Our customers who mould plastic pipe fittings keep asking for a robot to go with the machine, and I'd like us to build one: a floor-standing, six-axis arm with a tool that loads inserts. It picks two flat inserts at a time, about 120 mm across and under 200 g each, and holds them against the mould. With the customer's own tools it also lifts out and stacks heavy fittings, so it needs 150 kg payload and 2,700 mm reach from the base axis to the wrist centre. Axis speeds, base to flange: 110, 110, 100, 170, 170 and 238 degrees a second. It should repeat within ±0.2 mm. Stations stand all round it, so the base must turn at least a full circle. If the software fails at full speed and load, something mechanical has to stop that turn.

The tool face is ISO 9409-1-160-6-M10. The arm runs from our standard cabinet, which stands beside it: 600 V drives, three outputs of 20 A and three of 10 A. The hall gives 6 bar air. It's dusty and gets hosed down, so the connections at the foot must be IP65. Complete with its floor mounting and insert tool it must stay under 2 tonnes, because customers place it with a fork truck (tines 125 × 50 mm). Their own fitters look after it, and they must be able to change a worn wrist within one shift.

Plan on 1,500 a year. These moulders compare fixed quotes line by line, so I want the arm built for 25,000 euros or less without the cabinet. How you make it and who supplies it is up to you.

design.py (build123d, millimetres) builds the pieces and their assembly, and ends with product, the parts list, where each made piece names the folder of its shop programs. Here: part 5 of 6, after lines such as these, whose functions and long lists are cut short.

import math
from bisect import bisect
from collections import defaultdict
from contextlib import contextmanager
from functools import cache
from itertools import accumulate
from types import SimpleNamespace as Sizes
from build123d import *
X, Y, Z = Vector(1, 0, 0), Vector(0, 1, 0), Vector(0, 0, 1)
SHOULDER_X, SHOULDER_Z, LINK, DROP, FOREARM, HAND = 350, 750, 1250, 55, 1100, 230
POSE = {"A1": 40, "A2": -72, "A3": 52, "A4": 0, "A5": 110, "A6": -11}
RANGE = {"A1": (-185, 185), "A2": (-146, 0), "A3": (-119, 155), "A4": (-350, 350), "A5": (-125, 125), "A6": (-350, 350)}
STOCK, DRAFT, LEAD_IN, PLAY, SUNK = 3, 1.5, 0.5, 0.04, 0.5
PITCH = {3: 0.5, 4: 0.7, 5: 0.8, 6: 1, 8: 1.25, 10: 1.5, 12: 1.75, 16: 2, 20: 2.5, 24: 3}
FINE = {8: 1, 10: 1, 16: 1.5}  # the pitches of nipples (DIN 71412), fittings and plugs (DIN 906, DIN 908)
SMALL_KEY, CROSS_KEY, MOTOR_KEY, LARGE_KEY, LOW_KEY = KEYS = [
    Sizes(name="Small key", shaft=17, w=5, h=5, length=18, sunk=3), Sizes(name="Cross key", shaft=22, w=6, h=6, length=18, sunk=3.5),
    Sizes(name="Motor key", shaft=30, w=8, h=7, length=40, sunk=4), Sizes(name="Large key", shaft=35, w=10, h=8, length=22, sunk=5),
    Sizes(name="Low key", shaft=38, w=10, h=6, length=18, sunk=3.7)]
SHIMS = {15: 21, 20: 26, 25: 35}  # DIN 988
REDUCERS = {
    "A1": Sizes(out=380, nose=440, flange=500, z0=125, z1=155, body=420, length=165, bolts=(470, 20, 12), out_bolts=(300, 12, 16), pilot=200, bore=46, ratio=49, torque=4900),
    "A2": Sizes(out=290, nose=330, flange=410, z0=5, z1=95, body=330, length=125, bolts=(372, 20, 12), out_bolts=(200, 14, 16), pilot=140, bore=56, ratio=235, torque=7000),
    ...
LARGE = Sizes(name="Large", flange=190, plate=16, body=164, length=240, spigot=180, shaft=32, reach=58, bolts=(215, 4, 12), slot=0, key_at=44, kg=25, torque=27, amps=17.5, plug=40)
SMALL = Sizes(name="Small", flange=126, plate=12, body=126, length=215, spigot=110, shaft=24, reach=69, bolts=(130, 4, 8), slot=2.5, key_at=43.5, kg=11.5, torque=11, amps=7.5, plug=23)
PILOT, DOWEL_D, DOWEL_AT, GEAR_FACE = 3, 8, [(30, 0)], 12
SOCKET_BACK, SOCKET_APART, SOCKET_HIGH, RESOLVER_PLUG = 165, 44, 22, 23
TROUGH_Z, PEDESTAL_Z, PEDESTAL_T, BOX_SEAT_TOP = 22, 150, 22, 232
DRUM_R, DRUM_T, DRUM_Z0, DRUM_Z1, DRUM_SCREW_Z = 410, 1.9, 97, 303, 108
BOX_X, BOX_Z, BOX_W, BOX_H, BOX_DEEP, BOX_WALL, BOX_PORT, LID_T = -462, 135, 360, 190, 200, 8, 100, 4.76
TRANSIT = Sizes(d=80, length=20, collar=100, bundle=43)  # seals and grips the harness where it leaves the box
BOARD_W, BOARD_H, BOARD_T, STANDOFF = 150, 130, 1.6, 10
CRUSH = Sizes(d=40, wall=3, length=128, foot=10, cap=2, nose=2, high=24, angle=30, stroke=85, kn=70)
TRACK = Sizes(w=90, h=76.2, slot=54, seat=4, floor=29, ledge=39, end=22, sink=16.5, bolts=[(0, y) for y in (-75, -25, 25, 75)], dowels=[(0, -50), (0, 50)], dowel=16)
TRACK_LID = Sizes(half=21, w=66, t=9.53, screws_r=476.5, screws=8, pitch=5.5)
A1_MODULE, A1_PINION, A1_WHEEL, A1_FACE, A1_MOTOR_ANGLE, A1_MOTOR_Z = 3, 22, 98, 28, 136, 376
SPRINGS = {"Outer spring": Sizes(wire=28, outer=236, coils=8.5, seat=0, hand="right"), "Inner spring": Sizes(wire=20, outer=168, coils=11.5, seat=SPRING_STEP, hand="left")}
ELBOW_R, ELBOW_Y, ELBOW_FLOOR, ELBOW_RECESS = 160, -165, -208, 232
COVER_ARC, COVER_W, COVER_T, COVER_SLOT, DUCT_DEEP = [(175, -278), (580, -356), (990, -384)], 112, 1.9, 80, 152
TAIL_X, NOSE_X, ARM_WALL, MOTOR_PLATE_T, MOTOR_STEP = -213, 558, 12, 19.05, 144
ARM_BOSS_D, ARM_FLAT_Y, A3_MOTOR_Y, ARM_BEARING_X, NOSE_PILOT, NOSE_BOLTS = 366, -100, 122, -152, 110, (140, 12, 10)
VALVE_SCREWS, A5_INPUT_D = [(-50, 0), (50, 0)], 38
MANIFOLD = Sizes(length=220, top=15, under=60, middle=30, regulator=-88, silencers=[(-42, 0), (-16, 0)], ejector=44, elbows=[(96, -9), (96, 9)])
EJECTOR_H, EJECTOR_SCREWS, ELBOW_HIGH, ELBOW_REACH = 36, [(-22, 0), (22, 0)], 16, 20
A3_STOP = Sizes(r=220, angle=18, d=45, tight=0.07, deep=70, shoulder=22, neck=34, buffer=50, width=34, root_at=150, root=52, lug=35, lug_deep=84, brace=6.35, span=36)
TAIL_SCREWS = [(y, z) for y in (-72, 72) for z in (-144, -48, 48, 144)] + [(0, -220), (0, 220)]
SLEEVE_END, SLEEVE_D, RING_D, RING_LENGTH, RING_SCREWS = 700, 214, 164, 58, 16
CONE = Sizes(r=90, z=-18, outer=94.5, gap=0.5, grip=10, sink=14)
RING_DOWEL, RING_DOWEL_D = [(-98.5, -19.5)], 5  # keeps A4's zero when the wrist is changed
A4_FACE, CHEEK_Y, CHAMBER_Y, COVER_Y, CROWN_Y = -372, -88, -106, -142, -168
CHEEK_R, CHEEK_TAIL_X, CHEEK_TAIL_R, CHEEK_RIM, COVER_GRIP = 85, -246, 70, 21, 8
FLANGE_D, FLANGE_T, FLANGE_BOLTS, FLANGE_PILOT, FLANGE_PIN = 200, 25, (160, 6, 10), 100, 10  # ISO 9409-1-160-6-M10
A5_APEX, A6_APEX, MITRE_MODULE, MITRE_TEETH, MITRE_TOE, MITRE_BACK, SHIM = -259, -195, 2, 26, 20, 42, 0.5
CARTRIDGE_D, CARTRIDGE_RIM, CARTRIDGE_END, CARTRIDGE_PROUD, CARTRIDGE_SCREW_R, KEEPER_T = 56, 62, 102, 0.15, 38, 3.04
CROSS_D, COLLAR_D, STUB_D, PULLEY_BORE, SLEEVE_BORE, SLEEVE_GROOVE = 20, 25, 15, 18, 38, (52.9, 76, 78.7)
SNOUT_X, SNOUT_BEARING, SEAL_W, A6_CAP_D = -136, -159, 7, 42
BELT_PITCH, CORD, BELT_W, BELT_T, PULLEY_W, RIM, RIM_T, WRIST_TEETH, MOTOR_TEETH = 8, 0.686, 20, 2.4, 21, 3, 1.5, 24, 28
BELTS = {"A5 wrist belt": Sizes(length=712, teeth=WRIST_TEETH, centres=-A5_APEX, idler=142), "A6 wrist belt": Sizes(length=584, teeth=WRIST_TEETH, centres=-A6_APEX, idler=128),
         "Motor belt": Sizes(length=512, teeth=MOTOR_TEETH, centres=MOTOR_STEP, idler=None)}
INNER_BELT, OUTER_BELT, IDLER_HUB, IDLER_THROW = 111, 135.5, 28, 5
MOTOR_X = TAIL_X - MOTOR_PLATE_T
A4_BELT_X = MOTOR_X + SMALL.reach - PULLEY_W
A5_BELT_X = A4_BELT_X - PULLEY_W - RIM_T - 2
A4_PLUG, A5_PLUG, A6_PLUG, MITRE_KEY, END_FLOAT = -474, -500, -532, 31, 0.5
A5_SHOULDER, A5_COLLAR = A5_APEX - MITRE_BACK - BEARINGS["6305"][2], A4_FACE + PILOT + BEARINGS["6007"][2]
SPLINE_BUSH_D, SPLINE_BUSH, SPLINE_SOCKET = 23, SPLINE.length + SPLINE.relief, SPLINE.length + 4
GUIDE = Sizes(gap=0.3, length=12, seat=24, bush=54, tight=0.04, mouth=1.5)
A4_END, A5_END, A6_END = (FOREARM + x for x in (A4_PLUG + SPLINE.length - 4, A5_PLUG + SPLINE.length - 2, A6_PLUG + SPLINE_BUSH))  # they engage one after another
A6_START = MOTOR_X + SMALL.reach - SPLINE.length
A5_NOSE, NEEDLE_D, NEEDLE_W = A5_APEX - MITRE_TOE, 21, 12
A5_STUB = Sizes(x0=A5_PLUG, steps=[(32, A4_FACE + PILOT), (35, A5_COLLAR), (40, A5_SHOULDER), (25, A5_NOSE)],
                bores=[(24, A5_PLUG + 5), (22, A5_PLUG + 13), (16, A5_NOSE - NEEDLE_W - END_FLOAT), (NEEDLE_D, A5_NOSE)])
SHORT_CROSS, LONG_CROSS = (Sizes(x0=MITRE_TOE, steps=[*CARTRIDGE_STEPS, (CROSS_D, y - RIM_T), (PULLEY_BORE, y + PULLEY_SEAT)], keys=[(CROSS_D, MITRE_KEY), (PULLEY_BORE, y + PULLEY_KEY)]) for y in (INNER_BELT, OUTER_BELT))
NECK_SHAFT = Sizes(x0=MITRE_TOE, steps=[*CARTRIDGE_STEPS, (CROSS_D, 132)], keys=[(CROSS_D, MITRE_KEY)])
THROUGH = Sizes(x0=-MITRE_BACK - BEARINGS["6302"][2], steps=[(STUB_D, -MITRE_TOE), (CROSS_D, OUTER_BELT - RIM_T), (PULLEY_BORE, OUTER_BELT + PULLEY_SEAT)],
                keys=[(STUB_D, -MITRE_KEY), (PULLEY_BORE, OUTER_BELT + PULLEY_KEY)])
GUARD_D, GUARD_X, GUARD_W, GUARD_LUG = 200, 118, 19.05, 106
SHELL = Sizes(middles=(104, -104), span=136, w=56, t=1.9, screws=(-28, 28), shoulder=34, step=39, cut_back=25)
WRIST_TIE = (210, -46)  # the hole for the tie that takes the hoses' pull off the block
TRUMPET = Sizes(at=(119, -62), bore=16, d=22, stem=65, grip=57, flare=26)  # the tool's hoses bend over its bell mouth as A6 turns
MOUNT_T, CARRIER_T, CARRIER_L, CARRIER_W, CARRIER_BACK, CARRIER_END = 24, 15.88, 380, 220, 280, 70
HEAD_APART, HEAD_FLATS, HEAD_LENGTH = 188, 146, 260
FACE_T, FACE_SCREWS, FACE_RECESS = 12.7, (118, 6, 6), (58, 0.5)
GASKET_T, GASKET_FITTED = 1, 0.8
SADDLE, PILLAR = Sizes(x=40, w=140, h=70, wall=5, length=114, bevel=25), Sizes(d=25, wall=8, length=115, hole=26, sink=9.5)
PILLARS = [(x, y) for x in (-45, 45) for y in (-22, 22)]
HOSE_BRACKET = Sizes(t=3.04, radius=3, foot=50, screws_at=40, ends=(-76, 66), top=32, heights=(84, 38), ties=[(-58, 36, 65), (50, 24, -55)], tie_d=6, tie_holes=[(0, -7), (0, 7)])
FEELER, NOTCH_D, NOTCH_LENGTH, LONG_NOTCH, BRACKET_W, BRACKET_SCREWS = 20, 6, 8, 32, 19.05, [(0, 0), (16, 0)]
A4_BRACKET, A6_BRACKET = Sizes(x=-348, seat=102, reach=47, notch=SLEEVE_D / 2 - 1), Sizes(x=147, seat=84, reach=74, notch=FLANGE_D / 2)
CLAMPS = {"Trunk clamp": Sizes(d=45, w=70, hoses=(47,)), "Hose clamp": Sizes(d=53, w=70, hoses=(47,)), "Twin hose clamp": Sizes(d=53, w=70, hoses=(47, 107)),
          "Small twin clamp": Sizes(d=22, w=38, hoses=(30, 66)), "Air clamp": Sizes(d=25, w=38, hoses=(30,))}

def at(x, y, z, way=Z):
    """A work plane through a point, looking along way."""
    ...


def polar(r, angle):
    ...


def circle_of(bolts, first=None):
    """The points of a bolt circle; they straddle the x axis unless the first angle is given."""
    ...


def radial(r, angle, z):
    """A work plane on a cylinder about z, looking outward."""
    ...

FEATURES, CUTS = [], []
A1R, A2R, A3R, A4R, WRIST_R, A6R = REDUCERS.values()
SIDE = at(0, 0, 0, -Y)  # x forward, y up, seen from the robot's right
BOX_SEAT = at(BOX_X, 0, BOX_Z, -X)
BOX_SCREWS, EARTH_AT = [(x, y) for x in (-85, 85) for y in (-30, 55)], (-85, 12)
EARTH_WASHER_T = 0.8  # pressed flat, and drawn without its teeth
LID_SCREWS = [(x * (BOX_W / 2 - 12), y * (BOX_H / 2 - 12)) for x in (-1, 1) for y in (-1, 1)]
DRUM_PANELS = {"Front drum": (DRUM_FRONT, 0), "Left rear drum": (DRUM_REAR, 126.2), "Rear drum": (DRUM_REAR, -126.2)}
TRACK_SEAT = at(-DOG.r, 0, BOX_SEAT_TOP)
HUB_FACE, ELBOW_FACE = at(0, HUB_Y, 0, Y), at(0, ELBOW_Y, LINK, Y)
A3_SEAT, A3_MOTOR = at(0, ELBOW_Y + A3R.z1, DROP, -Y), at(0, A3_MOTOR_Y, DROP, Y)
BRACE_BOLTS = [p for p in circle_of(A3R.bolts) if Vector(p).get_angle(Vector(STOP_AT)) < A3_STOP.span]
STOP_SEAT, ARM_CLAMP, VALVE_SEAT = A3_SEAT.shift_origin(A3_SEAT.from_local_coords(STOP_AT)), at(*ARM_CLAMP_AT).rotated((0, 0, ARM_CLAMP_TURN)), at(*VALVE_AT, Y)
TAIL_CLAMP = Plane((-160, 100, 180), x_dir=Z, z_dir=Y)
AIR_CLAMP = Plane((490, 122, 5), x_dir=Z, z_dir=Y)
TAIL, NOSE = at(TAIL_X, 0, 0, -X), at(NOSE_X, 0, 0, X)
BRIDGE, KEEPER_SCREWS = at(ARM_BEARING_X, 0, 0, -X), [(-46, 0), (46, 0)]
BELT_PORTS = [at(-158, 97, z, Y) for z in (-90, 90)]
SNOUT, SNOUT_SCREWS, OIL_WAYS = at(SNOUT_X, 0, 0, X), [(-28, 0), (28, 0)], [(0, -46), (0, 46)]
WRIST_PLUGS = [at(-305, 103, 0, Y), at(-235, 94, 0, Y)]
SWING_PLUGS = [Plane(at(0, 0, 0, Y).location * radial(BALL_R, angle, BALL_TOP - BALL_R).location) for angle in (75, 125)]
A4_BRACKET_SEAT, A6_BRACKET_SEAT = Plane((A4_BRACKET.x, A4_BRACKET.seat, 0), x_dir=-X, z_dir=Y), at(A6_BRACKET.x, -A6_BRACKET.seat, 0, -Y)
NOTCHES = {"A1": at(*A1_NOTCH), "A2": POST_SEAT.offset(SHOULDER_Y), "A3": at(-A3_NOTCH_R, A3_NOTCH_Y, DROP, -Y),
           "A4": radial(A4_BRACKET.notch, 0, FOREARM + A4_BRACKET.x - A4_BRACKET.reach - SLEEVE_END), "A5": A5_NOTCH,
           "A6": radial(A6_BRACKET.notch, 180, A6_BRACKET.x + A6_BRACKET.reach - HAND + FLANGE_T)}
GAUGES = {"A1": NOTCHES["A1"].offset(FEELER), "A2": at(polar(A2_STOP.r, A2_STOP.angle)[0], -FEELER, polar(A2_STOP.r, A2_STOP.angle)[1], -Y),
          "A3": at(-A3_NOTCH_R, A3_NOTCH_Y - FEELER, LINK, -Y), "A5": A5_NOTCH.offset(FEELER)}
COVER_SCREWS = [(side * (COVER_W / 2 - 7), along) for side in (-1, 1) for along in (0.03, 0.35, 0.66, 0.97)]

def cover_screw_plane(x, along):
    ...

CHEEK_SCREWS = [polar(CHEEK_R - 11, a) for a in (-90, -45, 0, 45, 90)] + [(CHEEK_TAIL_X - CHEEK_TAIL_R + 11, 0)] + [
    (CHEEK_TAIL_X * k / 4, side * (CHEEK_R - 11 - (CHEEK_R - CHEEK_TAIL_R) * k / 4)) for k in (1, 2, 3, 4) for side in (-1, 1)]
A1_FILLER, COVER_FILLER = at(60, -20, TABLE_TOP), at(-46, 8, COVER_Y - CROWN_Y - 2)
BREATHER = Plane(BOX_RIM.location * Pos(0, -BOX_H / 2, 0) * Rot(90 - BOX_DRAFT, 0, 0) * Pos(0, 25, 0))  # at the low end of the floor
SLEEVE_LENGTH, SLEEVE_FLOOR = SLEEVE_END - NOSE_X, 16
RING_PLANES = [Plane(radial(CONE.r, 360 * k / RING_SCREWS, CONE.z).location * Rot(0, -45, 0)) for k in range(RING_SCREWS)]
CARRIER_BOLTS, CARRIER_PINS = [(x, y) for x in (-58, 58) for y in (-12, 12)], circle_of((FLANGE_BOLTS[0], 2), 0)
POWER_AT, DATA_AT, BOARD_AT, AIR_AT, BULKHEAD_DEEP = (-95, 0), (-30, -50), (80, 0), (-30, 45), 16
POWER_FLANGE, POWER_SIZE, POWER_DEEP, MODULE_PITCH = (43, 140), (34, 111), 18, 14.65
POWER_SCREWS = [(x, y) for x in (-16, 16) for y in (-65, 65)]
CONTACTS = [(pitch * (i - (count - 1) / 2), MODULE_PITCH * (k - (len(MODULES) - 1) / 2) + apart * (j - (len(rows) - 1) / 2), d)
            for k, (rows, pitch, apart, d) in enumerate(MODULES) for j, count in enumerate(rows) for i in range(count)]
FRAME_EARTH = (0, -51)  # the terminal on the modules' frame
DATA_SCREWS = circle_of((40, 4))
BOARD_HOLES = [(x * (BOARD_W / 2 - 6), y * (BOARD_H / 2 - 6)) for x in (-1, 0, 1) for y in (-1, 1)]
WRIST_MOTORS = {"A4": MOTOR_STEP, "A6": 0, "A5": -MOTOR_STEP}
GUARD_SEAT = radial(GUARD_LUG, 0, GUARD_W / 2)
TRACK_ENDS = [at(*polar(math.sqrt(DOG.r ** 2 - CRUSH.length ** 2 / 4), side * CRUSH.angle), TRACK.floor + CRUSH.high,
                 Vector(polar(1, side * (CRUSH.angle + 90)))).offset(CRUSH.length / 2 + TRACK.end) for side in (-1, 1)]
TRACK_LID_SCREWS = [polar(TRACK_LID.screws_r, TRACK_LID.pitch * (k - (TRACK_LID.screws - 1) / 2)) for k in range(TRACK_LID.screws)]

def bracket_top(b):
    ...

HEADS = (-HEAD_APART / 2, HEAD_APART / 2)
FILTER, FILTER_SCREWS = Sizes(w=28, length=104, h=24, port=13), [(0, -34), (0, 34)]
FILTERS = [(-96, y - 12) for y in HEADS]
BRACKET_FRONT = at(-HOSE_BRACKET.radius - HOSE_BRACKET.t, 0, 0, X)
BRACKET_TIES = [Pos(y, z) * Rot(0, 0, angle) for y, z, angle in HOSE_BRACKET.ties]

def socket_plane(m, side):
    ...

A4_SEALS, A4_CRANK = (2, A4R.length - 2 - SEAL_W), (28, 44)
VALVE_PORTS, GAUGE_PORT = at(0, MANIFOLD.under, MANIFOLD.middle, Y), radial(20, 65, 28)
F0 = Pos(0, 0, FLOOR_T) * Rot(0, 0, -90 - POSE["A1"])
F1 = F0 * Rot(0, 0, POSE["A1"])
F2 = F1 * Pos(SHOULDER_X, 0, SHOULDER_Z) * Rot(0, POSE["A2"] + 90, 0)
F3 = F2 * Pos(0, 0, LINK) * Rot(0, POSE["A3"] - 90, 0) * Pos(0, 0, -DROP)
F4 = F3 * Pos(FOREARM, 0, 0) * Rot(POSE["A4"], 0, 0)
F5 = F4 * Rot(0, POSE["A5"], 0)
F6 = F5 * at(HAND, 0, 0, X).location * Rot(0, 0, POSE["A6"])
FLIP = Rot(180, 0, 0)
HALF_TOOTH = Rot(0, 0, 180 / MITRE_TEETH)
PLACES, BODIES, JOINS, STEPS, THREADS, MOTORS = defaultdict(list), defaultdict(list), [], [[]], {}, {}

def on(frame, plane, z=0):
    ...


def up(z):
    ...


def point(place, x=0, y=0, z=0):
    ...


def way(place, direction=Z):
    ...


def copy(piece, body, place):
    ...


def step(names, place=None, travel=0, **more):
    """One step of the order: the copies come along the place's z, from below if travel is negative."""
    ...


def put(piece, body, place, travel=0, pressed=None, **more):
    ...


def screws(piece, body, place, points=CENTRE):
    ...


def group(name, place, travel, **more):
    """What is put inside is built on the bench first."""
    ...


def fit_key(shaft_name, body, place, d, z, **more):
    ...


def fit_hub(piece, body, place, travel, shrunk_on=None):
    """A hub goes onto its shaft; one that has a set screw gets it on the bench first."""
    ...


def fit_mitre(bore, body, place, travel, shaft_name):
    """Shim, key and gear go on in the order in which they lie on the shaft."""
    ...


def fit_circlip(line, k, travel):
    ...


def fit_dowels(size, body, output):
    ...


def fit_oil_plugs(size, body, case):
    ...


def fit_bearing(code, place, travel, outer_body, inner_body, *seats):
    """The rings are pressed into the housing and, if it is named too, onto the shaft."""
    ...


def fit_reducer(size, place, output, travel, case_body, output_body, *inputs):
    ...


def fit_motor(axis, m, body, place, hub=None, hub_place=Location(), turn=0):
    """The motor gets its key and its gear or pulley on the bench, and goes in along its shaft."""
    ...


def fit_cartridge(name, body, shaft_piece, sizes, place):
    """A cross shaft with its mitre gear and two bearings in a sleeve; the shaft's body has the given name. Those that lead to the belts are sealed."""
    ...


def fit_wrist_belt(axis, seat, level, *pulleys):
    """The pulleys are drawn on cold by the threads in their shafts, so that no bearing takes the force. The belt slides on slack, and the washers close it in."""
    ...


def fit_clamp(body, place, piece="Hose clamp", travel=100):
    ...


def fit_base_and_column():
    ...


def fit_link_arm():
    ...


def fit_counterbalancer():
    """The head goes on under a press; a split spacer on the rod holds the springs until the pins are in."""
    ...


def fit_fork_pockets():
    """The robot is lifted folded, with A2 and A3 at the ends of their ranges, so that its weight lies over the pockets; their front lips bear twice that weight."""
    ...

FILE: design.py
def fit_trailing_stop():
    seat, track = on(F0, TRACK_SEAT), F0 * up(BOX_SEAT_TOP - TRACK.seat) * Rot(0, 0, 180)
    put("Stop track", "base", track, 80)
    screws("Screw M16x35", "base", seat * up(TRACK.floor - TRACK.seat - TRACK.sink), TRACK.bolts)
    for p in TRACK.dowels:  # reamed to size through both pieces
        put("Pin 16x45", "base", seat * Pos(*p, -22), 90, "Base-1")
    for end_face in TRACK_ENDS:
        step([copy("A1 buffer", "base", on(track, end_face, -TRACK.end) * FLIP)], seat, 60)
        screws("Screw M8x35", "base", on(track, end_face))
    put("Stop dog", "stop dog", track * up(TRACK.floor), 60)
    put("Track lid", "base", track * up(TRACK.h), 50)
    screws("Countersunk M8x30", "base", track * up(TRACK.h + TRACK_LID.t - SUNK), TRACK_LID_SCREWS)
    put("Notch pin", "base", on(F0, NOTCHES["A1"]), 20, "Track lid-1")


VALVE = on(F3, VALVE_SEAT)


def fit_forearm():
    line, case, output = on(F3, at(0, 0, 0, X)), on(F3, at(0, ELBOW_Y, DROP, Y)), on(F2, ELBOW_FACE)
    with group("forearm", case, 200):
        put("Forearm", "forearm", F3)
        fit_reducer("A3", case, output, -150, "forearm", "link arm", ("A3 grease shield", "forearm", case), ("A3 input seal", "forearm", case * up(A3R.length + SEAL_W) * FLIP))
        flange, post = case * up(A3R.z0) * FLIP, on(F3, STOP_SEAT)
        screws("Screw M10x35", "forearm", flange, [p for p in circle_of(A3R.bolts) if p not in BRACE_BOLTS])
        put("Elbow stop post", "forearm", post, 100, "Forearm-1")
        put("Stop brace", "forearm", flange, 80)
        screws("Countersunk M10x40", "forearm", flange * up(A3_STOP.brace - SUNK), BRACE_BOLTS)
        fit_oil_plugs("A3", "forearm", case)
        put("Long notch pin", "forearm", on(F3, NOTCHES["A3"]), 40, "Forearm-1")
        put("Pin 8x36", "link arm", output * Pos(*DOWEL_AT[0], -26), -40, "A3 reducer output-1")
        put("Stop buffer", "forearm", post * up(A3_STOP.shoulder), 60, "Elbow stop post-1")
    screws("Screw M12x50", "link arm", on(F2, at(0, ELBOW_FLOOR, LINK, -Y), -13), circle_of(A3R.out_bolts))
    fit_motor("A3", LARGE, "forearm", on(F3, A3_MOTOR) * Rot(0, 0, -90) * FLIP, "A3 input gear")
    with group("sleeve", line, 60):
        put("Wrist sleeve", "forearm", line * up(NOSE_X))
        put("Tube guide", "forearm", line * up(NOSE_X - 4), -30, "Wrist sleeve-1")
    screws("Screw M10x35", "forearm", line * up(NOSE_X + SLEEVE_FLOOR), circle_of(NOSE_BOLTS))
    with group("drive tubes", line, -900):
        put("A4 shaft", "A4 shaft", line)
        fit_bearing("6009", line * up(ARM_BEARING_X), -60, "forearm", "A4 shaft", "Forearm-1", "A4 shaft-1")
        put("Bearing keeper", "forearm", on(F3, BRIDGE), 60)
        fit_hub("A4 shaft pulley", "A4 shaft", line * up(A4_BELT_X + PULLEY_W) * FLIP, 60, "A4 shaft-1")
        with group("A5 tube", line, -900):
            put("A5 shaft", "A5 shaft", line)
            put("A5 guide ring", "A5 shaft", line * up(A5_END - GUIDE.seat), 40, "A5 shaft-1")
            fit_bearing("6907", line * up(A4_BELT_X), -60, "A4 shaft", "A5 shaft", "A4 shaft pulley-1", "A5 shaft-1")
            fit_hub("A5 shaft pulley", "A5 shaft", line * up(A5_BELT_X + PULLEY_W) * FLIP, 60, "A5 shaft-1")
    screws("Screw M6x16", "forearm", on(F3, BRIDGE, KEEPER_T), KEEPER_SCREWS)
    fit_clamp("forearm", on(F3, ARM_CLAMP), "Twin hose clamp")
    fit_clamp("forearm", on(F3, TAIL_CLAMP), "Small twin clamp")
    fit_clamp("forearm", on(F3, AIR_CLAMP), "Air clamp")
    with group("valves", VALVE, 80):
        put("Valve block", "forearm", VALVE)
        ports = on(VALVE, VALVE_PORTS)
        for piece, points in (("Elbow fitting", MANIFOLD.elbows), ("Silencer", MANIFOLD.silencers), ("Pressure regulator", [(MANIFOLD.regulator, 0)])):
            for p in points:
                put(piece, "forearm", ports * Pos(*p), 20)
        put("Pressure gauge", "forearm", on(PLACES["Pressure regulator"][0], GAUGE_PORT), 20)
        put("Vacuum ejector", "forearm", ports * Pos(MANIFOLD.ejector, 0), 40)
        screws("Screw M5x45", "forearm", ports * Pos(MANIFOLD.ejector, 0, EJECTOR_H), EJECTOR_SCREWS)
    screws("Screw M6x20", "forearm", on(F3, VALVE_SEAT, 10), VALVE_SCREWS)


def fit_gauge_bracket(axis, b, body, seat, screw):
    step([copy(f"{axis} gauge bracket", body, seat * Rot(90, 0, 0) * up(-BRACKET_W / 2))], seat, 40)
    screws(screw, body, seat * up(bracket_top(b)), BRACKET_SCREWS)
    put("Gauge cartridge", body, seat * Pos(b.reach, 0, bracket_top(b)), 30)

def fit_swing():
    neck, cross = on(F5, at(0, 0, 0, X)), on(F5, SIDE)
    put("Swing housing", "swing", F5)
    put("Notch pin", "swing", on(F5, NOTCHES["A5"]), 20, "Swing housing-1")
    with group("through shaft", cross, 200):
        put("Through shaft", "A6 through", cross)
        fit_mitre(STUB_D, "A6 through", cross * FLIP, 50, "Through shaft-1")
        fit_bearing("6302", cross * up(THROUGH.x0), -30, "swing", "A6 through", "Swing housing-1", "Through shaft-1")
    fit_cartridge("A6 input", "swing", "Neck shaft", NECK_SHAFT, neck)
    case, output = neck * up(HAND - FLANGE_T) * FLIP, F6 * up(-FLANGE_T) * FLIP
    fit_reducer("A6", case, output, -120, "swing", "flange", ("A6 input shaft", "A6 input", neck * HALF_TOOTH * up(HAND - FLANGE_T) * FLIP))
    screws("Screw M6x35", "swing", case * up(A6R.z0) * FLIP, circle_of(A6R.bolts))
    put("Hose ring", "swing", neck * up(GUARD_X), 120)
    for middle in SHELL.middles:
        step([copy("Hose guard", "swing", neck * up(GUARD_X) * Rot(0, 0, middle))], on(neck, radial(0, middle, 0)), 80)
        for angle in SHELL.screws:
            screws("Button M6x25", "swing", on(neck, radial(GUARD_D / 2 + SHELL.t, middle + angle, GUARD_X + GUARD_W / 2)))
    fit_clamp("swing", on(neck * up(GUARD_X), GUARD_SEAT), "Hose block")
    put("Hose trumpet", "swing", neck * Pos(*TRUMPET.at, GUARD_X + GUARD_W), TRUMPET.stem + 5, "Hose ring-1")
    put("A6 seal cap", "flange", output * up(-PILOT) * FLIP, 30, "A6 reducer output-1")
    put("Tool flange", "flange", F6 * up(-FLANGE_T), 50)
    screws("Screw M8x20", "flange", F6 * up(-16), circle_of(A6R.out_bolts))
    fit_dowels("A6", "flange", output)
    put("Notch pin", "flange", on(F6 * up(-FLANGE_T), NOTCHES["A6"]), 20, "Tool flange-1")
    case, output = cross * up(-CHEEK_Y) * FLIP, on(F4, SIDE, -CHEEK_Y) * FLIP
    fit_reducer("Wrist", case, output, -160, "swing", "wrist", ("A5 input shaft", "A5 input", case), ("A5 grease shield", "swing", case))
    screws("Screw M6x35", "swing", case * up(WRIST_R.z0) * FLIP, circle_of(WRIST_R.bolts))
    fit_dowels("Wrist", "wrist", output)
    put("Needle bearing", "A5 input", cross * up(INNER_BELT + PULLEY_W - 20), 60, "A5 input shaft-1")
    for plug in SWING_PLUGS:
        put("Taper plug", "swing", on(F5, plug), 30)


def fit_stubs():
    line = on(F4, at(0, 0, 0, X))
    with group("A6 stub", line, -280):
        put("A6 stub", "A6 rotor", line)
        fit_circlip(line, 1, 100)
        fit_mitre(STUB_D, "A6 rotor", line * up(A6_APEX) * FLIP, -100, "A6 stub-1")
        with group("A5 stub", line, -280):
            put("A5 stub", "A5 shaft", line)
            fit_bearing("6305", line * up(A5_SHOULDER), 60, "wrist", "A5 shaft", "Wrist body-1", "A5 stub-1")
            fit_mitre(A5_STUB.steps[-1][0], "A5 shaft", line * up(A5_APEX) * FLIP, -40, "A5 stub-1")
            put("Stub needle bearing", "A5 shaft", line * up(A5_NOSE - NEEDLE_W), 30, "A5 stub-1")
            put("Seal 15x22", "A5 shaft", line * up(A5_STUB.bores[1][1] - SEAL_W), -30, "A5 stub-1")
            fit_bearing("6802", line * up(A5_PLUG), -30, "A5 shaft", "A6 rotor", "A5 stub-1", "A6 stub-1")
        fit_circlip(line, 0, -50)
    put("Seal 40x62", "wrist", line * up(A5_COLLAR + 4), -200, "Wrist body-1")
    fit_bearing("6007", line * up(A4_FACE + PILOT), -200, "wrist", "A5 shaft", "Wrist body-1", "A5 stub-1")
    fit_bearing("6002", line * up(SNOUT_BEARING), 40, "wrist", "A6 rotor", "Wrist body-1", "A6 stub-1")
    fit_circlip(line, 2, 30)
    put("Seal cap", "wrist", on(F4, SNOUT, -PILOT), 30, "Wrist body-1")
    put("A5 buffer", "wrist", on(F4, SNOUT), 30)
    screws("Screw M8x20", "wrist", on(F4, SNOUT, 8), SNOUT_SCREWS)


def fit_wrist():
    line, cross = on(F4, at(-FOREARM, 0, 0, X)), on(F5, SIDE)
    output = line * up(FOREARM + A4_FACE) * FLIP
    with group("wrist", line, 180):
        put("Wrist body", "wrist", F4)
        fit_stubs()
        with group("A4 drive", output, 200):
            put("Wrist ring", "forearm", line * up(SLEEVE_END))
            put("Notch pin", "forearm", on(line * up(SLEEVE_END), NOTCHES["A4"]), 20, "Wrist ring-1")
            put("Pin 5x16", "forearm", line * Pos(*RING_DOWEL[0], SLEEVE_END - 7), 30, "Wrist ring-1")
            fit_reducer("A4", output, output, -120, "forearm", "wrist", ("A4 input shaft", "A4 shaft", output), ("A4 lip seal", "forearm", output * up(A4R.length + 3) * FLIP),
                        ("A4 input seal", "wrist", output * up(A4_SEALS[0])), ("A4 input seal", "wrist", output * up(A4_SEALS[1] + SEAL_W) * FLIP))
            screws("Screw M6x25", "forearm", output * up(A4R.z0) * FLIP, circle_of(A4R.bolts))
            fit_dowels("A4", "wrist", output)
        screws("Screw M10x90", "wrist", output * up(A4R.length - 2), circle_of(A4R.out_bolts))
        with group("swing", cross, -300):
            fit_swing()
        screws("Screw M8x25", "wrist", on(F4, SIDE, -CHAMBER_Y - 7), circle_of(WRIST_R.out_bolts))
        put("Seal 45x62", "wrist", on(F4, SIDE, PILOT + SEAL_W - CHEEK_Y) * FLIP, -90, "Wrist body-1")
        seats = [on(F4, at(x, 0, 0, -Y)) for x in (A5_APEX, A6_APEX)]
        fit_cartridge("A5 cross", "wrist", "Short cross shaft", SHORT_CROSS, seats[0])
        fit_cartridge("A6 cross", "wrist", "Long cross shaft", LONG_CROSS, seats[1])
        fit_key("A5 input shaft-1", "A5 input", cross, A5_INPUT_D, INNER_BELT + 10, path=[way(cross, X * 8), way(cross, Z * 60)])
        fit_hub("A5 input pulley", "A5 input", cross * up(INNER_BELT), 60, "A5 input shaft-1")  # warm, before the seal inside it and before any belt
        put("Seal 20x26", "A5 input", cross * up(INNER_BELT + PULLEY_W) * FLIP, -50, "A5 input shaft-1")
        fit_wrist_belt("A5", seats[0], INNER_BELT, ("A5 cross", seats[0] * HALF_TOOTH, "Short cross shaft-1"))
        fit_key("Through shaft-1", "A6 through", cross, *THROUGH.keys[1], path=[way(cross, X * 8), way(cross, Z * 60)])
        fit_wrist_belt("A6", seats[1], OUTER_BELT, ("A6 cross", seats[1] * HALF_TOOTH, "Long cross shaft-1"), ("A6 through", cross, "Through shaft-1"))
        cover = on(F4, SIDE, -COVER_Y)
        put("Wrist cover", "wrist", cover, 60)
        screws("Screw M6x20", "wrist", cover * up(COVER_GRIP), CHEEK_SCREWS)
        put("Screw plug", "wrist", on(cover, COVER_FILLER), 30)
        for plug in WRIST_PLUGS:
            put("Oil plug", "wrist", on(F4, plug), 30)
    for plane in RING_PLANES:
        screws("Screw M8x20", "forearm", on(line * up(SLEEVE_END), plane, CONE.grip))
    fit_gauge_bracket("A4", A4_BRACKET, "wrist", on(F4, A4_BRACKET_SEAT), "Screw M5x30")
    fit_gauge_bracket("A6", A6_BRACKET, "swing", on(F5, A6_BRACKET_SEAT), "Screw M5x45")


def fit_wrist_motors():
    line, tail = on(F3, at(0, 0, 0, X)), on(F3, TAIL)
    with group("A6 tube", line, -900):
        put("A6 shaft", "A6 rotor", line)
        put("A6 guide ring", "A6 rotor", line * up(A6_END - GUIDE.seat), 40, "A6 shaft-1")
        for x, travel in ((A6_START, -30), (A6_END - SPLINE_BUSH, 30)):
            put("Spline bush", "A6 rotor", line * up(x), travel, "A6 shaft-1")
    for x, turn in ((A4_BELT_X, 90), (A5_BELT_X, -90)):
        put("Motor belt", "forearm", line * up(x) * Rot(0, 0, turn), -110)
    put("Motor plate", "forearm", tail, 60)
    screws("Screw M8x25", "forearm", tail * up(MOTOR_PLATE_T - 8), TAIL_SCREWS)
    fit_motor("A6", SMALL, "forearm", line * up(MOTOR_X))
    for axis, belt_x in (("A4", A4_BELT_X), ("A5", A5_BELT_X)):
        fit_motor(axis, SMALL, "forearm", line * Pos(0, WRIST_MOTORS[axis], MOTOR_X), f"{axis} motor pulley", up(belt_x - MOTOR_X))
    for port in BELT_PORTS:
        put("Port cap", "forearm", on(F3, port), 30, "Forearm-1")


LID = on(F0, BOX_SEAT, BOX_DEEP + LID_T)
BOARD = LID * Pos(*BOARD_AT, -STANDOFF) * FLIP


def fit_covers():
    for axis, body, frame in (("A1", "column", F1), ("A2", "link arm", F2), ("A3", "link arm", F2), ("A5", "wrist", F4)):
        put("Gauge cartridge", body, on(frame, GAUGES[axis]), 25)
    with group("box", on(F0, BOX_SEAT), 100):
        put("Connector box", "base", on(F0, BOX_SEAT))
        put("Box breather", "base", on(on(F0, BOX_SEAT), BREATHER), 20)
    screws("Screw M8x20", "base", on(F0, BOX_SEAT, BOX_WALL), BOX_SCREWS)
    earth = on(F0, BOX_SEAT, BOX_WALL) * Pos(*EARTH_AT)
    put("Earth washer", "base", earth, 25)
    put("Earth screw", "base", earth * up(EARTH_WASHER_T), 25)
    put("Box grommet", "base", on(F0, BOX_SEAT), 30, "Connector box-1")
    with group("lid", LID, 100):
        put("Box lid", "base", LID * up(-LID_T))
        for p in BOARD_HOLES:
            put("Standoff", "base", BOARD * Pos(*p, -STANDOFF), -20, "Box lid-1")
        put("Resolver board", "base", BOARD, 30)
        screws("Screw M3x6", "base", BOARD * up(BOARD_T), BOARD_HOLES)
        for piece, centre, points in (("Motor socket", POWER_AT, POWER_SCREWS), ("Data socket", DATA_AT, DATA_SCREWS)):
            put(piece, "base", LID * Pos(*centre), 40)
            screws("Screw M4x10", "base", LID * Pos(*centre, 5), points)
        put("Air bulkhead", "base", LID * Pos(*AIR_AT), 30)
    screws("Screw M6x16", "base", LID, LID_SCREWS)
    for piece, (panel, middle) in DRUM_PANELS.items():
        step([copy(piece, "base", F0 * Rot(0, 0, middle))], on(F0, radial(DRUM_R, max(-90, min(middle, 90)), 0)), 450)
        for angle in panel.screws:
            screws("Button M6x12", "base", on(F0, radial(DRUM_R + DRUM_T, middle + angle, DRUM_SCREW_Z)))
    step([copy("Cable cover", "link arm", F2)], on(F2, SIDE), 100)
    for screw in COVER_SCREWS:
        screws("Button M5x10", "link arm", on(F2, cover_screw_plane(*screw), COVER_T))


UNDER_CARRIER = MOUNT_T + CARRIER_T
HEAD_Z = UNDER_CARRIER + PILLAR.length + SADDLE.wall + HEAD_FLATS / 2


def fit_tool():
    put("Pin 10x45", "flange", F6 * Pos(*CARRIER_PINS[0], -10), 40, "Tool flange-1")
    put("Tool mount", "flange", F6, 50)
    screws("Screw M10x25", "flange", F6 * up(MOUNT_T - 12), circle_of(FLANGE_BOLTS))
    put("Pin 10x24", "flange", F6 * Pos(*CARRIER_PINS[1], MOUNT_T - 14), 40, "Tool mount-1")
    with group("tool", F6, 100):
        put("Tool carrier", "flange", F6 * up(MOUNT_T))
        for y, filter_at in zip(HEADS, FILTERS):
            seat = F6 * Pos(SADDLE.x, y, UNDER_CARRIER)
            step([copy("Head pillar", "flange", seat * Pos(*p, PILLAR.length / 2) * Rot(0, 90, 0)) for p in PILLARS], seat, 50)
            put("Head saddle", "flange", seat * up(PILLAR.length + SADDLE.wall - SADDLE.h / 2) * Rot(0, 0, 90), SADDLE.h + 10)
            put("Suction head", "flange", F6 * Pos(0, y, HEAD_Z), 50)
            screws("Screw M8x140", "flange", seat * up(PILLAR.sink - CARRIER_T) * FLIP, PILLARS)
            for piece, side in (("Suction plate", -1), ("Head back", 1)):
                end = on(F6, at(side * HEAD_LENGTH / 2, y, HEAD_Z, X * side), GASKET_FITTED)
                put("Head gasket", "flange", end * up(-GASKET_FITTED), 40)
                put(piece, "flange", end, 40)
                screws("Screw M6x20", "flange", end * up(FACE_T - 6.7), circle_of(FACE_SCREWS, 0))
            put("Hose fitting", "flange", end * up(FACE_T), 30)
            step([copy("Vacuum filter", "flange", F6 * Pos(*filter_at, UNDER_CARRIER))], on(F6, at(0, 0, 0, -X)), 60)
        first, second = (F6 * Pos(*p, MOUNT_T) * FLIP for p in FILTERS)
        put("Hose bracket", "flange", first * Pos(-HOSE_BRACKET.screws_at, 0), 30)
        screws("Screw M5x30", "flange", first * up(HOSE_BRACKET.t), FILTER_SCREWS)
        screws("Screw M5x25", "flange", second, FILTER_SCREWS)
    screws("Screw M8x30", "flange", F6 * up(UNDER_CARRIER), CARRIER_BOLTS)


def copies(piece, make, *sizes):
    """Builds a piece once, notes its threads, and gives its placed copies."""
    FEATURES.clear()
    shape = make(*sizes)
    THREADS[piece] = [{"male": False, "d": f.thread[0], "pitch": f.thread[2], "from": point(f.plane.location, *p, -f.sink[1] if f.sink else 0), "to": point(f.plane.location, *p, -f.thread[1])}
                      for f in FEATURES if f.kind == "hole" and f.thread for p in f.points]
    return [place * shape for place in PLACES[piece]]


for fit in (fit_base_and_column, fit_fork_pockets, fit_link_arm, fit_counterbalancer, fit_forearm, fit_wrist, fit_wrist_motors, fit_covers, fit_tool):
    fit()


# ======== Parts list
ORANGE, BLACK, STEEL = "#ee7318 paint", "#262626 paint", "blackened steel"
MADE = {
    ("ductile iron", ORANGE): ["Base", "Column", "Link arm", "Wrist body"],
    ("aluminium A356", ORANGE): ["Forearm", "Wrist sleeve", "Wrist cover", "Swing housing"],
    ("aluminium A356", BLACK): ["Barrel", "Barrel head", "Connector box"],
    ("aluminium 6061-T6", ORANGE): ["Motor plate", "A4 gauge bracket"],
    ("aluminium 6061-T6", "dark grey anodised aluminium"): ["Tool mount", "Tool carrier", "Hose ring", "A6 gauge bracket", "Spring seat"],
    ("aluminium 6061-T6", "grey anodised aluminium"): ["Suction plate", "Head back"],
    ("aluminium 6063-T6", "dark grey anodised aluminium"): ["Suction head", "Head saddle"],
    ("aluminium 6061-T6", "anodised aluminium"): ["Head pillar"],
    ("steel DC01", "#383838 paint"): ["Hose guard", "Hose bracket"],
    ("steel C45", "steel"): ["A4 motor pulley", "A5 motor pulley", "A4 shaft pulley", "A5 shaft pulley", "Wrist pulley", "A5 input pulley"],
    ("structural steel S355", "#5a5856 paint"): ["Floor plate"],
    ("structural steel S355", "#383838 paint"): ["Fork pocket", "Left fork pocket"],
    ("steel DC01", BLACK): ["Front drum", "Rear drum", "Left rear drum", "Cable cover"],
    ("mild steel S235", BLACK): ["Box lid"],
    ("structural steel S355", STEEL): ["Rod eye", "Stop track", "Track lid", "Stop brace", "Sleeve keeper", "Bearing keeper", "Pocket clamp bar"],
    ("steel DC01", ORANGE): ["Hub cap"],
    ("steel C45", STEEL): ["Tool flange", "Wrist ring", "Bearing sleeve", "Spring plate", "Tensioner post", "Belt washer", "Pocket nut bar"],
    ("alloy steel 42CrMo4", "steel"): ["A4 shaft", "A5 shaft", "A6 shaft", "Short cross shaft", "Long cross shaft", "Neck shaft", "A5 stub", "Spline bush", "Round foot pin", "Diamond foot pin"],
    ("alloy steel 42CrMo4", STEEL): ["Trunnion pin", "Stop post", "Elbow stop post", "Stop dog", "Stop block"],
    ("alloy steel 42CrMo4", ORANGE): ["Eye pin"],
    ("alloy steel 42CrMo4", "chrome"): ["Balancer rod"],
    ("case-hardening steel 16MnCr5", "steel"): ["Through shaft", "A6 stub"],
    ("phosphor bronze", "bronze"): ["Tube guide", "A5 guide ring", "A6 guide ring"],
    ("spring steel", STEEL): list(SPRINGS),
    ("rubber NBR", "black rubber"): ["Head gasket"],
    ("FR4", "green paint"): ["Resolver board"],
}
BOUGHT = {
    "Washer M24": ("ISO7089 M24", STEEL), "Rod nut": ("ISO7040 M24", STEEL), "Standoff": ("STANDOFF M3x10", "zinc steel"),
    "Set screw": ("ISO4026 M6x6", STEEL), "Washer M8": ("ISO7089 M8", STEEL), "Earth screw": ("ISO4762 M8x20", "zinc steel"),
    "Earth washer": ("serrated lock washer DIN 6798 A 8.4", "zinc steel", "spring steel"), "Circlip": ("circlip DIN 471 15x1", STEEL, "spring steel"),
    **{key.name: (f"parallel key DIN 6885 A {key.w}x{key.h}x{key.length}", "steel") for key in KEYS},
    **{f"Shim {d}": (f"shim washer DIN 988 {d}x{outer}x0.5", "steel") for d, outer in SHIMS.items()},
    **{f"Seal {size}": (f"radial shaft seal {size}", "black rubber", "rubber FKM") for size in ("15x22", "20x26", "25x38", "40x62", "45x62")},
    "Seal cap": ("sealing end cap 32x7", "black rubber", "rubber NBR"), "A6 seal cap": ("sealing end cap 42x7", "black rubber", "rubber NBR"),
    "Sleeve O-ring": ("O-ring 52x2", "black rubber", "rubber NBR"),
    "Oil plug": ("magnetic screw plug M16x1.5 with sealing face", STEEL), "Taper plug": ("magnetic taper plug DIN 906 M16x1.5", ORANGE), "Grease nipple": ("grease nipple DIN 71412 A M8x1", STEEL),
    **dict.fromkeys(("Tensioner hub", "Tensioner roller"), ("eccentric belt tensioner with a 24-8M-20 idler pulley on a sealed double-row ball bearing", "steel")),
    "A1 buffer": (f"single-use crush-tube buffer {CRUSH.d}x{CRUSH.length}, {CRUSH.kn} kN over {CRUSH.stroke} mm", "aluminium", "aluminium 6063-T6"),
    "A2 buffer": ("polyurethane buffer ring 70x44x36", "black rubber", "TPU"),
    "A5 buffer": ("polyurethane wedge buffer 76x48 on a steel back", "black rubber", "TPU"),
    "Notch pin": ("hardened and ground mastering notch pin 6 s6 x 8", "steel"), "Long notch pin": ("hardened and ground mastering notch pin 6 s6 x 32", "steel"),
    **{name: (f"hinged conduit clamp for {len(size.hoses)} x {size.d} mm", "black plastic", "PA6") for name, size in CLAMPS.items()},
    "Screw plug": ("flanged screw plug M16x1.5 with sealing face", ORANGE), "Port cap": ("blanking plug 60", "black rubber", "rubber EPDM"),
    "Box grommet": ("split multi-cable transit 80, IP65, with strain relief", "black rubber", "rubber EPDM"),
    "Box breather": ("breather and drain plug M16x1.5, IP66", "nickel"), "Air bulkhead": ("push-in bulkhead union M16x1.5 for 10 mm hose, with sealing ring", "nickel"),
    "Eye bush": ("wrapped plain bush 40x44x40 with grease pockets", "bronze", "phosphor bronze"), "Trunnion bush": ("wrapped plain bush 40x44x20 with grease pockets", "bronze", "phosphor bronze"),
    "Guide bush": ("PTFE-lined wrapped bush 40x44x60", "bronze", "phosphor bronze"), "Needle bearing": ("drawn cup needle bearing HK2016", "steel"),
    "Stub needle bearing": ("drawn cup needle bearing HK1512", "steel"), "Rod boot": ("rod wiper boot 40", "black rubber", "rubber NBR"),
    "Stop buffer": ("polyurethane buffer ring 50x34x34", "black rubber", "TPU"), "Gauge cartridge": ("mastering gauge cartridge M8", "steel"),
    "Hose block": ("twin push-in elbow block for 8 mm hose", "black plastic", "PA6"), "Hose fitting": ("push-in fitting M10x1 for 8 mm hose", "nickel"),
    **{name: (f"timing belt {belt.length}-8M-{BELT_W}", "black rubber", "rubber CR") for name, belt in BELTS.items()},
    "Valve block": ("valve island 24 V 4 W", "#303030 plastic", "aluminium 6061-T6"), "Vacuum filter": ("vacuum filter block with non-return valve", "#9a8a62 paint", "aluminium 6061-T6"),
    "Pressure regulator": ("screw-in pressure regulator 0.5 to 8 bar, M16x1.5", "black plastic", "PA6-GF30"), "Pressure gauge": ("pressure gauge 40, 0 to 10 bar, M10x1 at the back", "#303030 plastic", "ABS"),
    "Vacuum ejector": ("twin vacuum ejector for manifold mounting", "#303030 plastic", "acetal (POM)"), "Silencer": ("exhaust silencer M10x1", "black plastic", "HDPE"),
    "Elbow fitting": ("push-in swivel elbow M10x1 for 8 mm hose", "nickel"), "Hose trumpet": ("press-in bell-mouth bush for a 16 mm hose bundle", "black plastic", "PA6"),
    "Motor socket": ("heavy-duty modular panel socket 24B, IP65: 12 x 40 A and 12 x 16 A at 830 V, 17 x 10 A at 160 V, frame earth", "grey paint", "aluminium A380"), "Data socket": ("M23 panel socket 17-pole", "nickel", "zinc"),
    **{name: (f"case-hardened spur gear m{A1_MODULE} z{teeth}, flanks ground to ISO 1328 grade 6, the A1 reducer's input stage", "steel", "case-hardening steel 16MnCr5")
       for name, teeth in (("A1 pinion", A1_PINION), ("A1 wheel", A1_WHEEL))},
    **{f"Mitre gear {bore}": (f"hardened and ground Zerol mitre bevel gear m2 z26, bore {bore}", "steel") for bore in (15, 20, 25)},
}
STUBS = {"Screw plug": (16, FINE, 7), "Oil plug": (16, FINE, 7), "Taper plug": (16, FINE, 10), "Box breather": (16, FINE, 7), "Air bulkhead": (16, FINE, BULKHEAD_DEEP),
         "Grease nipple": (8, FINE, 6), "Gauge cartridge": (8, PITCH, 7), "Pressure regulator": (16, FINE, 10),
         **dict.fromkeys(("Hose fitting", "Elbow fitting", "Silencer", "Pressure gauge"), (10, FINE, 9))}
STANDARD = {"Screw": "ISO4762", "Button": "ISO7380", "Countersunk": "ISO10642", "Bolt": "ISO4017", "Pin": "ISO2338"}
MOTOR_PARTS = {"housing": (0.39, BLACK), "winding": (0.26, "copper"), "rotor": (0.2, "steel"), "brake": (0.11, "zinc steel"), "resolver": (0.02, "copper"), "bearing": (0.01, "steel")}


def piece_entry(name):
    kind, _, rest = name.partition(" ")
    for (material, finish), names in MADE.items():
        if name in names:
            return {"folder": name.lower().replace(" ", "_"), "material": material, "finish": finish}
    threads = {"threads": THREADS[name]} if THREADS.get(name) else {}
    if name in STUBS:
        m, pitches, length = STUBS[name]
        threads = {"threads": [{"male": True, "d": m, "pitch": pitches[m], "from": [0, 0, 0], "to": [0, 0, -length]}, *threads.get("threads", [])]}
    if name in BOUGHT:
        return {**dict(zip(("bought", "finish", "material"), BOUGHT[name])), **threads, **({"flexible": True} if name == "Circlip" else {})}
    if kind in STANDARD:
        return {"bought": f"{STANDARD[kind]} {rest}", "finish": "zinc steel" if name == "Button M5x10" else STEEL}
    if kind == "Bearing":
        return {"bought": ("ball bearing " if rest[:4] in ("6302", "6305", "6907", "6007", "6009") else "BEARING ") + rest[:4], "finish": "steel"}
    if kind in ("Large", "Small"):
        m, (share, finish) = LARGE if kind == "Large" else SMALL, MOTOR_PARTS[rest.split()[-1]]
        return {"bought": f"AC servomotor 600 V {m.torque} Nm {m.amps} A 4500 rpm with 24 V brake and resolver", "finish": finish, "grams": round(1000 * m.kg * share)}
    r, rubber = REDUCERS.get(kind, WRIST_R), rest.endswith("seal")
    return {"bought": f"cycloidal reducer {r.torque} Nm, ratio {r.ratio}, with main bearings and seals", "material": "rubber FKM" if rubber else "alloy steel 42CrMo4",
            "finish": "black rubber" if rubber else ORANGE if name == "A3 reducer case" else BLACK if rest.endswith("case") else "steel", **threads}


def hinge(name, parent, child, place, direction=Z, **more):
    limits = {"range": [end - POSE[name] for end in RANGE[name]]} if name in RANGE else {}
    return {"name": name, "type": "hinge", "on": parent, "moves": child, "at": point(place), "axis": way(place, direction), **limits, **more}


def geared(follows, drive, ratio, *between, **more):
    return {"follows": follows, "drive": drive, "ratio": ratio, "between": list(between), **more}


def belted(follows, drive, belt, *between):
    return {"follows": follows, "drive": drive, "between": list(between), "belt": belt}


def drive(axis, rated, peak, speed, **more):
    return {"joint": axis, "by": [MOTORS[axis].housing, MOTORS[axis].rotor], "rated": rated, "peak": peak, "speed": speed, "brake": True, **more}


# ======== Wiring
DATA_NETS = ["+24V", "GND", "TX+", "TX-", "RX+", "RX-"]
BRAKE_CONTACT, VALVE_CONTACT = 25, 37  # on the motor socket the motors take contacts 1 to 24, the brakes 25 to 36 and the valves 37 to 40; 41 is spare


def resolver_nets(axis):
    exciter = list(RANGE).index(axis) % 3 + 1
    return [*(f"{pair}{side}" for pair in (f"EXC{exciter}", f"SIN_{axis}", f"COS_{axis}") for side in "+-"), f"TEMP_{axis}", "GND", "SCREEN"]


def end(name, by, place, **more):
    return {"on": name, "by": by, "at": point(place), "out": way(place), "row": way(place, Y), **more}


def clamped(name, hose=0):
    piece, _, number = name.rpartition("-")
    place = PLACES[piece][int(number) - 1]
    return {"by": name, "at": point(place, z=CLAMPS[piece].hoses[hose]), "along": way(place, Y)}


def breakout(frame, spot, along):
    return {"at": point(frame, *spot), "along": way(frame, Vector(along).normalized())}


def run(start, length, stop, frame=None, *points, **more):
    return {"via": [start, length, *[point(frame, *p) for p in points], stop], **more}


def filter_port(k, to_head):
    """A filter's port for its head lies at its back, and that for the supply at its valve's end."""
    port = at(FILTER.w / 2, HEADS[k] - FILTERS[k][1], FILTER.port, X) if to_head else at(0, -FILTER.length / 2, FILTER.port, -Y)
    return end(f"Vacuum filter-{k + 1}", "fitting", on(PLACES["Vacuum filter"][k], port))


def motor_cables(k, axis):
    """The large motors are fed by screened single cores, so that no cable in A1's loop is over 9 mm thick."""
    amps = MOTORS[axis].size.amps
    nets = [(f"U_{axis}", "black", amps), (f"V_{axis}", "brown", amps), (f"W_{axis}", "grey", amps), ("PE", "green-yellow", 0), ("BRAKE+", "red 0.75 mm2", 1.2), ("BRAKE-", "blue 0.75 mm2", 1.2)]
    contacts = [*range(4 * k + 1, 4 * k + 5), BRAKE_CONTACT + 2 * k, BRAKE_CONTACT + 2 * k + 1]
    cores = [[net, str(contact), str(pin), colour, load] for pin, (contact, (net, colour, load)) in enumerate(zip(contacts, nets), 1)]
    power = [("6x1.5 screened", 9, cores)]
    if MOTORS[axis].size is LARGE:
        power = [*[("1x6 screened", 7, [core]) for core in cores[:3]], ("1x6", 5.5, cores[3:4]), ("2x0.75", 5.5, cores[4:])]
    colours = ("red", "black", "yellow", "green", "pink", "grey", "white", "brown", "blue")
    return [*[{"kind": f"{kind} robot cable", "d": d, "from": "power", "to": f"{axis} power", "cores": inside} for kind, d, inside in power],
            {"kind": "9x0.25 screened twisted robot cable", "d": 6.8, "from": f"J{k + 1}", "to": f"{axis} resolver",
             "cores": [[net, str(pin), str(pin), colour, 0.05] for pin, (net, colour) in enumerate(zip(resolver_nets(axis), colours), 1)]}]


# The controller stands in its own cabinet, with the mains fuses; its stop circuit cuts the drives and the brake supply, and the brakes then close.
# Motor socket: six three-phase drive outputs, 600 V, 17.5 A for A1 to A3 and 7.5 A for A4 to A6, each with its earth; a 6 mm2 earth for the frame;
#   24 V 7.2 A for the six brakes, carried in the motor cables; 24 V 0.5 A for the valves. Air at 6 bar comes in by the bulkhead beside it.
# Data socket: 24 V 0.75 A and RS-422 to the resolver board, which makes its own 9 V, 5 V and 3.3 V.
# Resolver board: J1 to J6 feed and read the resolver and the winding's temperature sensor of A1 to A6.
# Screens: a resolver cable's ninth core is its drain wire, earthed through the board's standoffs. A motor cable's screen is clamped all round
#   in its plug's shell, and crimped with the earth core at the motor socket.
BOX, SOCKET = on(F0, BOX_SEAT), LID * Pos(*POWER_AT, -POWER_DEEP)
SIGNAL_HOSE, POWER_HOSE, BRAID = {"cover": "conduit 36"}, {"cover": "conduit 40"}, {"cover": "braid"}

# A1's rolling loop as (radius, angle, z): the cables lie loose in a spiral wrap that takes the rubbing
DRUM_LOOP = [(350, 205, 55), (368, 240, 48), (370, 275, 48), (368, 304, 52), (352, 320, 85), (322, 327, 150), (292, 320, 215), (278, 300, 238), (275, 270, 238), (275, 240, 238), (280, 205, 240), (296, 170, 250)]
# The slack that A6's hoses need to close round the flange stands in a loop behind the tool
FLANGE_LOOP = [(150, -55, -45), (210, -160, -35), (305, -215, -30), (390, -140, -25), (335, -20, -10), (170, 62, 0)]
ROBOT_HARNESS = {
    "name": "Robot", "after": "Box grommet-1",
    "ends": {
        "power": end("Motor socket-1", "ferrule", SOCKET * FLIP, pins={str(k): point(SOCKET, x, y) for k, (x, y, _) in enumerate(CONTACTS, 1)}),
        "air in": end("Air bulkhead-1", "fitting", LID * Pos(*AIR_AT, -BULKHEAD_DEEP) * FLIP),
        **{f"J{k + 1}": {"board": "Resolver board-1", "ref": f"J{k + 1}", "keyed": "axis number on a sleeve"} for k in range(6)},
        **{f"{axis} {what}": end(m.housing, plug, on(m.place, socket_plane(m.size, side)), keyed="coded insert")
           for axis, m in MOTORS.items() for what, plug, side in (("power", f"M{m.size.plug} 6", 1), ("resolver", f"M{RESOLVER_PLUG} 9", -1))},
        "air": end("Valve block-1", "fitting", on(VALVE, at(-58, MANIFOLD.top, 34, -Y))),
        "valves": end("Valve block-1", "M12 4", on(VALVE, at(-25, MANIFOLD.top, 34, -Y))),
    },
    "holds": {
        "box": {"by": "Box grommet-1", "at": point(BOX, z=TRANSIT.length / 2), "along": way(BOX)},
        "foot": clamped("Trunk clamp-2"), "table": clamped("Trunk clamp-1"), "column": breakout(F1, (50, 305, 385), (1, -0.2, 0.7)),
        "front": clamped("Hose clamp-1"), "hub": clamped("Hose clamp-2"),
        **{f"{place} {hose}": clamped(f"Twin hose clamp-{k}", hose) for k, place in enumerate(("shoulder", "elbow", "arm"), 1) for hose in (0, 1)},
        **{f"tail {hose}": clamped("Small twin clamp-1", hose) for hose in (0, 1)},
        "A3 fork 0": breakout(F3, (110, 120, 200), (-1, 0.5, 0)), "A3 fork 1": breakout(F3, (120, 150, 270), (-1, 0.7, 0)),
        "wrist fork 0": breakout(F3, (-235, 134, 178), (-1, 0.15, -0.1)), "wrist fork 1": breakout(F3, (-245, 176, 178), (-1, 0.3, -0.1)),
        "valve fork": breakout(F3, (120, 168, -15), (0.1, 0, 1)),
    },
    "runs": [
        run("power", 238, "box", cover="ties"), run("air in", 231, "box"),
        *[run(f"J{k + 1}", (229, 238, 254)[k % 3], "box") for k in range(6)],
        run("box", 340, "foot", F0, (-380, -25, 125), (-325, -110, 90), **BRAID),
        run("foot", 1630, "table", F1, *[(*polar(r, a), z) for r, a, z in DRUM_LOOP], cover="spiral"),
        run("table", 370, "column", F1, (-140, 285, 262), (-45, 315, 305), **BRAID),
        *[run("column", length, f"A1 {what}", F1, (120, 305, 500), (50, 330, 600), (-70, 365, 560), **BRAID) for what, length in (("power", 520), ("resolver", 550))],
        *[run("column", 480, f"A2 {what}", F1, (115, 305, 500), (90, 330, 650), (115, 350, 735), **BRAID) for what in ("power", "resolver")],
        run("column", 610, "front", F1, (170, 292, 425), (290, 285, 425), (385, 200, 420), (372, 100, 416), **POWER_HOSE),
        run("column", 488, "hub", F1, (130, 230, 425), (142, 100, 428), **BRAID),
        run("front", 1010, "shoulder 1", F1, (362, -150, 392), (351, -300, 372), (302, -340, 475), (298, -320, 590), (332, -280, 713), **POWER_HOSE),
        run("hub", 700, "shoulder 0", F1, (170, -220, 440), (235, -265, 530), (310, -225, 650), (365, -185, 790), **SIGNAL_HOSE),
        *[run(f"shoulder {hose}", 876, f"elbow {hose}", **cover) for hose, cover in enumerate((SIGNAL_HOSE, POWER_HOSE))],
        run("elbow 0", 715, "arm 0", F3, (-22, -305, -22), (48, -335, 72), (160, -328, 110), (235, -240, 135), (262, -120, 186), **SIGNAL_HOSE),
        run("elbow 1", 830, "arm 1", F3, (-30, -372, 0), (52, -398, 116), (185, -372, 166), (262, -262, 192), (270, -130, 248), **POWER_HOSE),
        *[run(f"{a} {hose}", lengths[hose], f"{b} {hose}", **BRAID) for hose in (0, 1)
          for a, b, lengths in (("arm", "A3 fork", (186, 202)), ("A3 fork", "tail", (282, 314)), ("tail", "wrist fork", (76, 87)))],
        run("A3 fork 0", 300, "A3 resolver", F3, (45, 185, 265), (25, 250, 295)),
        run("A3 fork 1", 305, "A3 power", F3, (35, 230, 335), **BRAID),
        *[run(f"wrist fork {hose}", length - 20 * hose, f"{axis} {what}") for axis, length in zip(WRIST_MOTORS, (225, 305, 440)) for hose, what in enumerate(("resolver", "power"))],
        run("wrist fork 0", 770, "valve fork", F3, (-300, 160, 100), (-230, 165, -60), (-95, 165, -148), (5, 165, -155), (90, 166, -98), cover="conduit 23"),
        run("valve fork", 180, "air", F3, (165, 168, 65)), run("valve fork", 270, "valves", F3, (180, 168, 115)),
    ],
    "cables": [
        *[cable for k, axis in enumerate(RANGE) for cable in motor_cables(k, axis)],
        {"kind": "PU hose 10x7", "d": 10, "from": "air in", "to": "air"},
        {"kind": "4x0.34 robot cable", "d": 5, "from": "power", "to": "valves",
         "cores": [[net, str(VALVE_CONTACT + pin - 1), str(pin), colour, 0.2] for pin, (net, colour) in enumerate((("SUCK1", "brown"), ("SUCK2", "white"), ("0V", "blue"), ("BLOW", "black")), 1)]},
    ],
}
DATA_LINK = {
    "name": "Data link", "after": "Data socket-1",
    "ends": {"socket": end("Data socket-1", "solder", LID * Pos(*DATA_AT, -12) * FLIP, pitch=2.5), "board": {"board": "Resolver board-1", "ref": "J7"}},
    "runs": [run("socket", 110, "board", cover="twisted")],
    "wires": [[net, f"socket.{pin}", f"board.{pin}", f"AWG24 {colour}", 0.75 if pin < 3 else 0.05]
              for pin, (net, colour) in enumerate(zip(DATA_NETS, ("red", "black", "yellow", "green", "white", "brown")), 1)],
}
EARTH_LEAD = {
    "name": "Earth lead", "after": "Box grommet-1",
    "ends": {"socket": end("Motor socket-1", "ferrule", SOCKET * Pos(*FRAME_EARTH) * FLIP), "frame": end("Earth screw-1", "ring M8", on(BOX, at(*EARTH_AT, BOX_WALL, -X)), row=way(BOX))},
    "runs": [run("socket", 240, "frame")],
    "wires": [["PE", "socket.1", "frame.1", "6 mm2 green-yellow"]],
}
BLOCK, RING = PLACES["Hose block"][0], PLACES["Hose ring"][0] * up(GUARD_W / 2)
HORN_TIE = RING * Pos(*WRIST_TIE) * Rot(0, 0, -35)
WRIST_HOSES = {
    "name": "Wrist hoses",
    "ends": {"valves": end("Elbow fitting-1", "fitting", on(on(VALVE, VALVE_PORTS), at(MANIFOLD.elbows[1][0] + ELBOW_REACH, 0, ELBOW_HIGH, X)), pitch=2 * MANIFOLD.elbows[1][1]),
             "block": end("Hose block-1", "fitting", BLOCK * up(40), pitch=12)},
    "holds": {"arm": clamped("Air clamp-1"), "ring": {"tie": "Hose ring-1", "at": point(HORN_TIE, y=23), "along": way(HORN_TIE, X)}},
    "runs": [run("valves", 135, "arm"), run("arm", 1480, "ring", F3, (590, 205, 0), (590, 380, 0), (650, 590, -40), (820, 620, -110), (930, 390, -90), cover="conduit 19"), run("ring", 85, "block")],
    "cables": [{"kind": "blue PU hose 8x6", "d": 8, "from": "valves", "to": "block"} for _ in HEADS],
}
TOP_TIE, LOW_TIE = (on(PLACES["Hose bracket"][0], BRACKET_FRONT) * tie for tie in BRACKET_TIES)
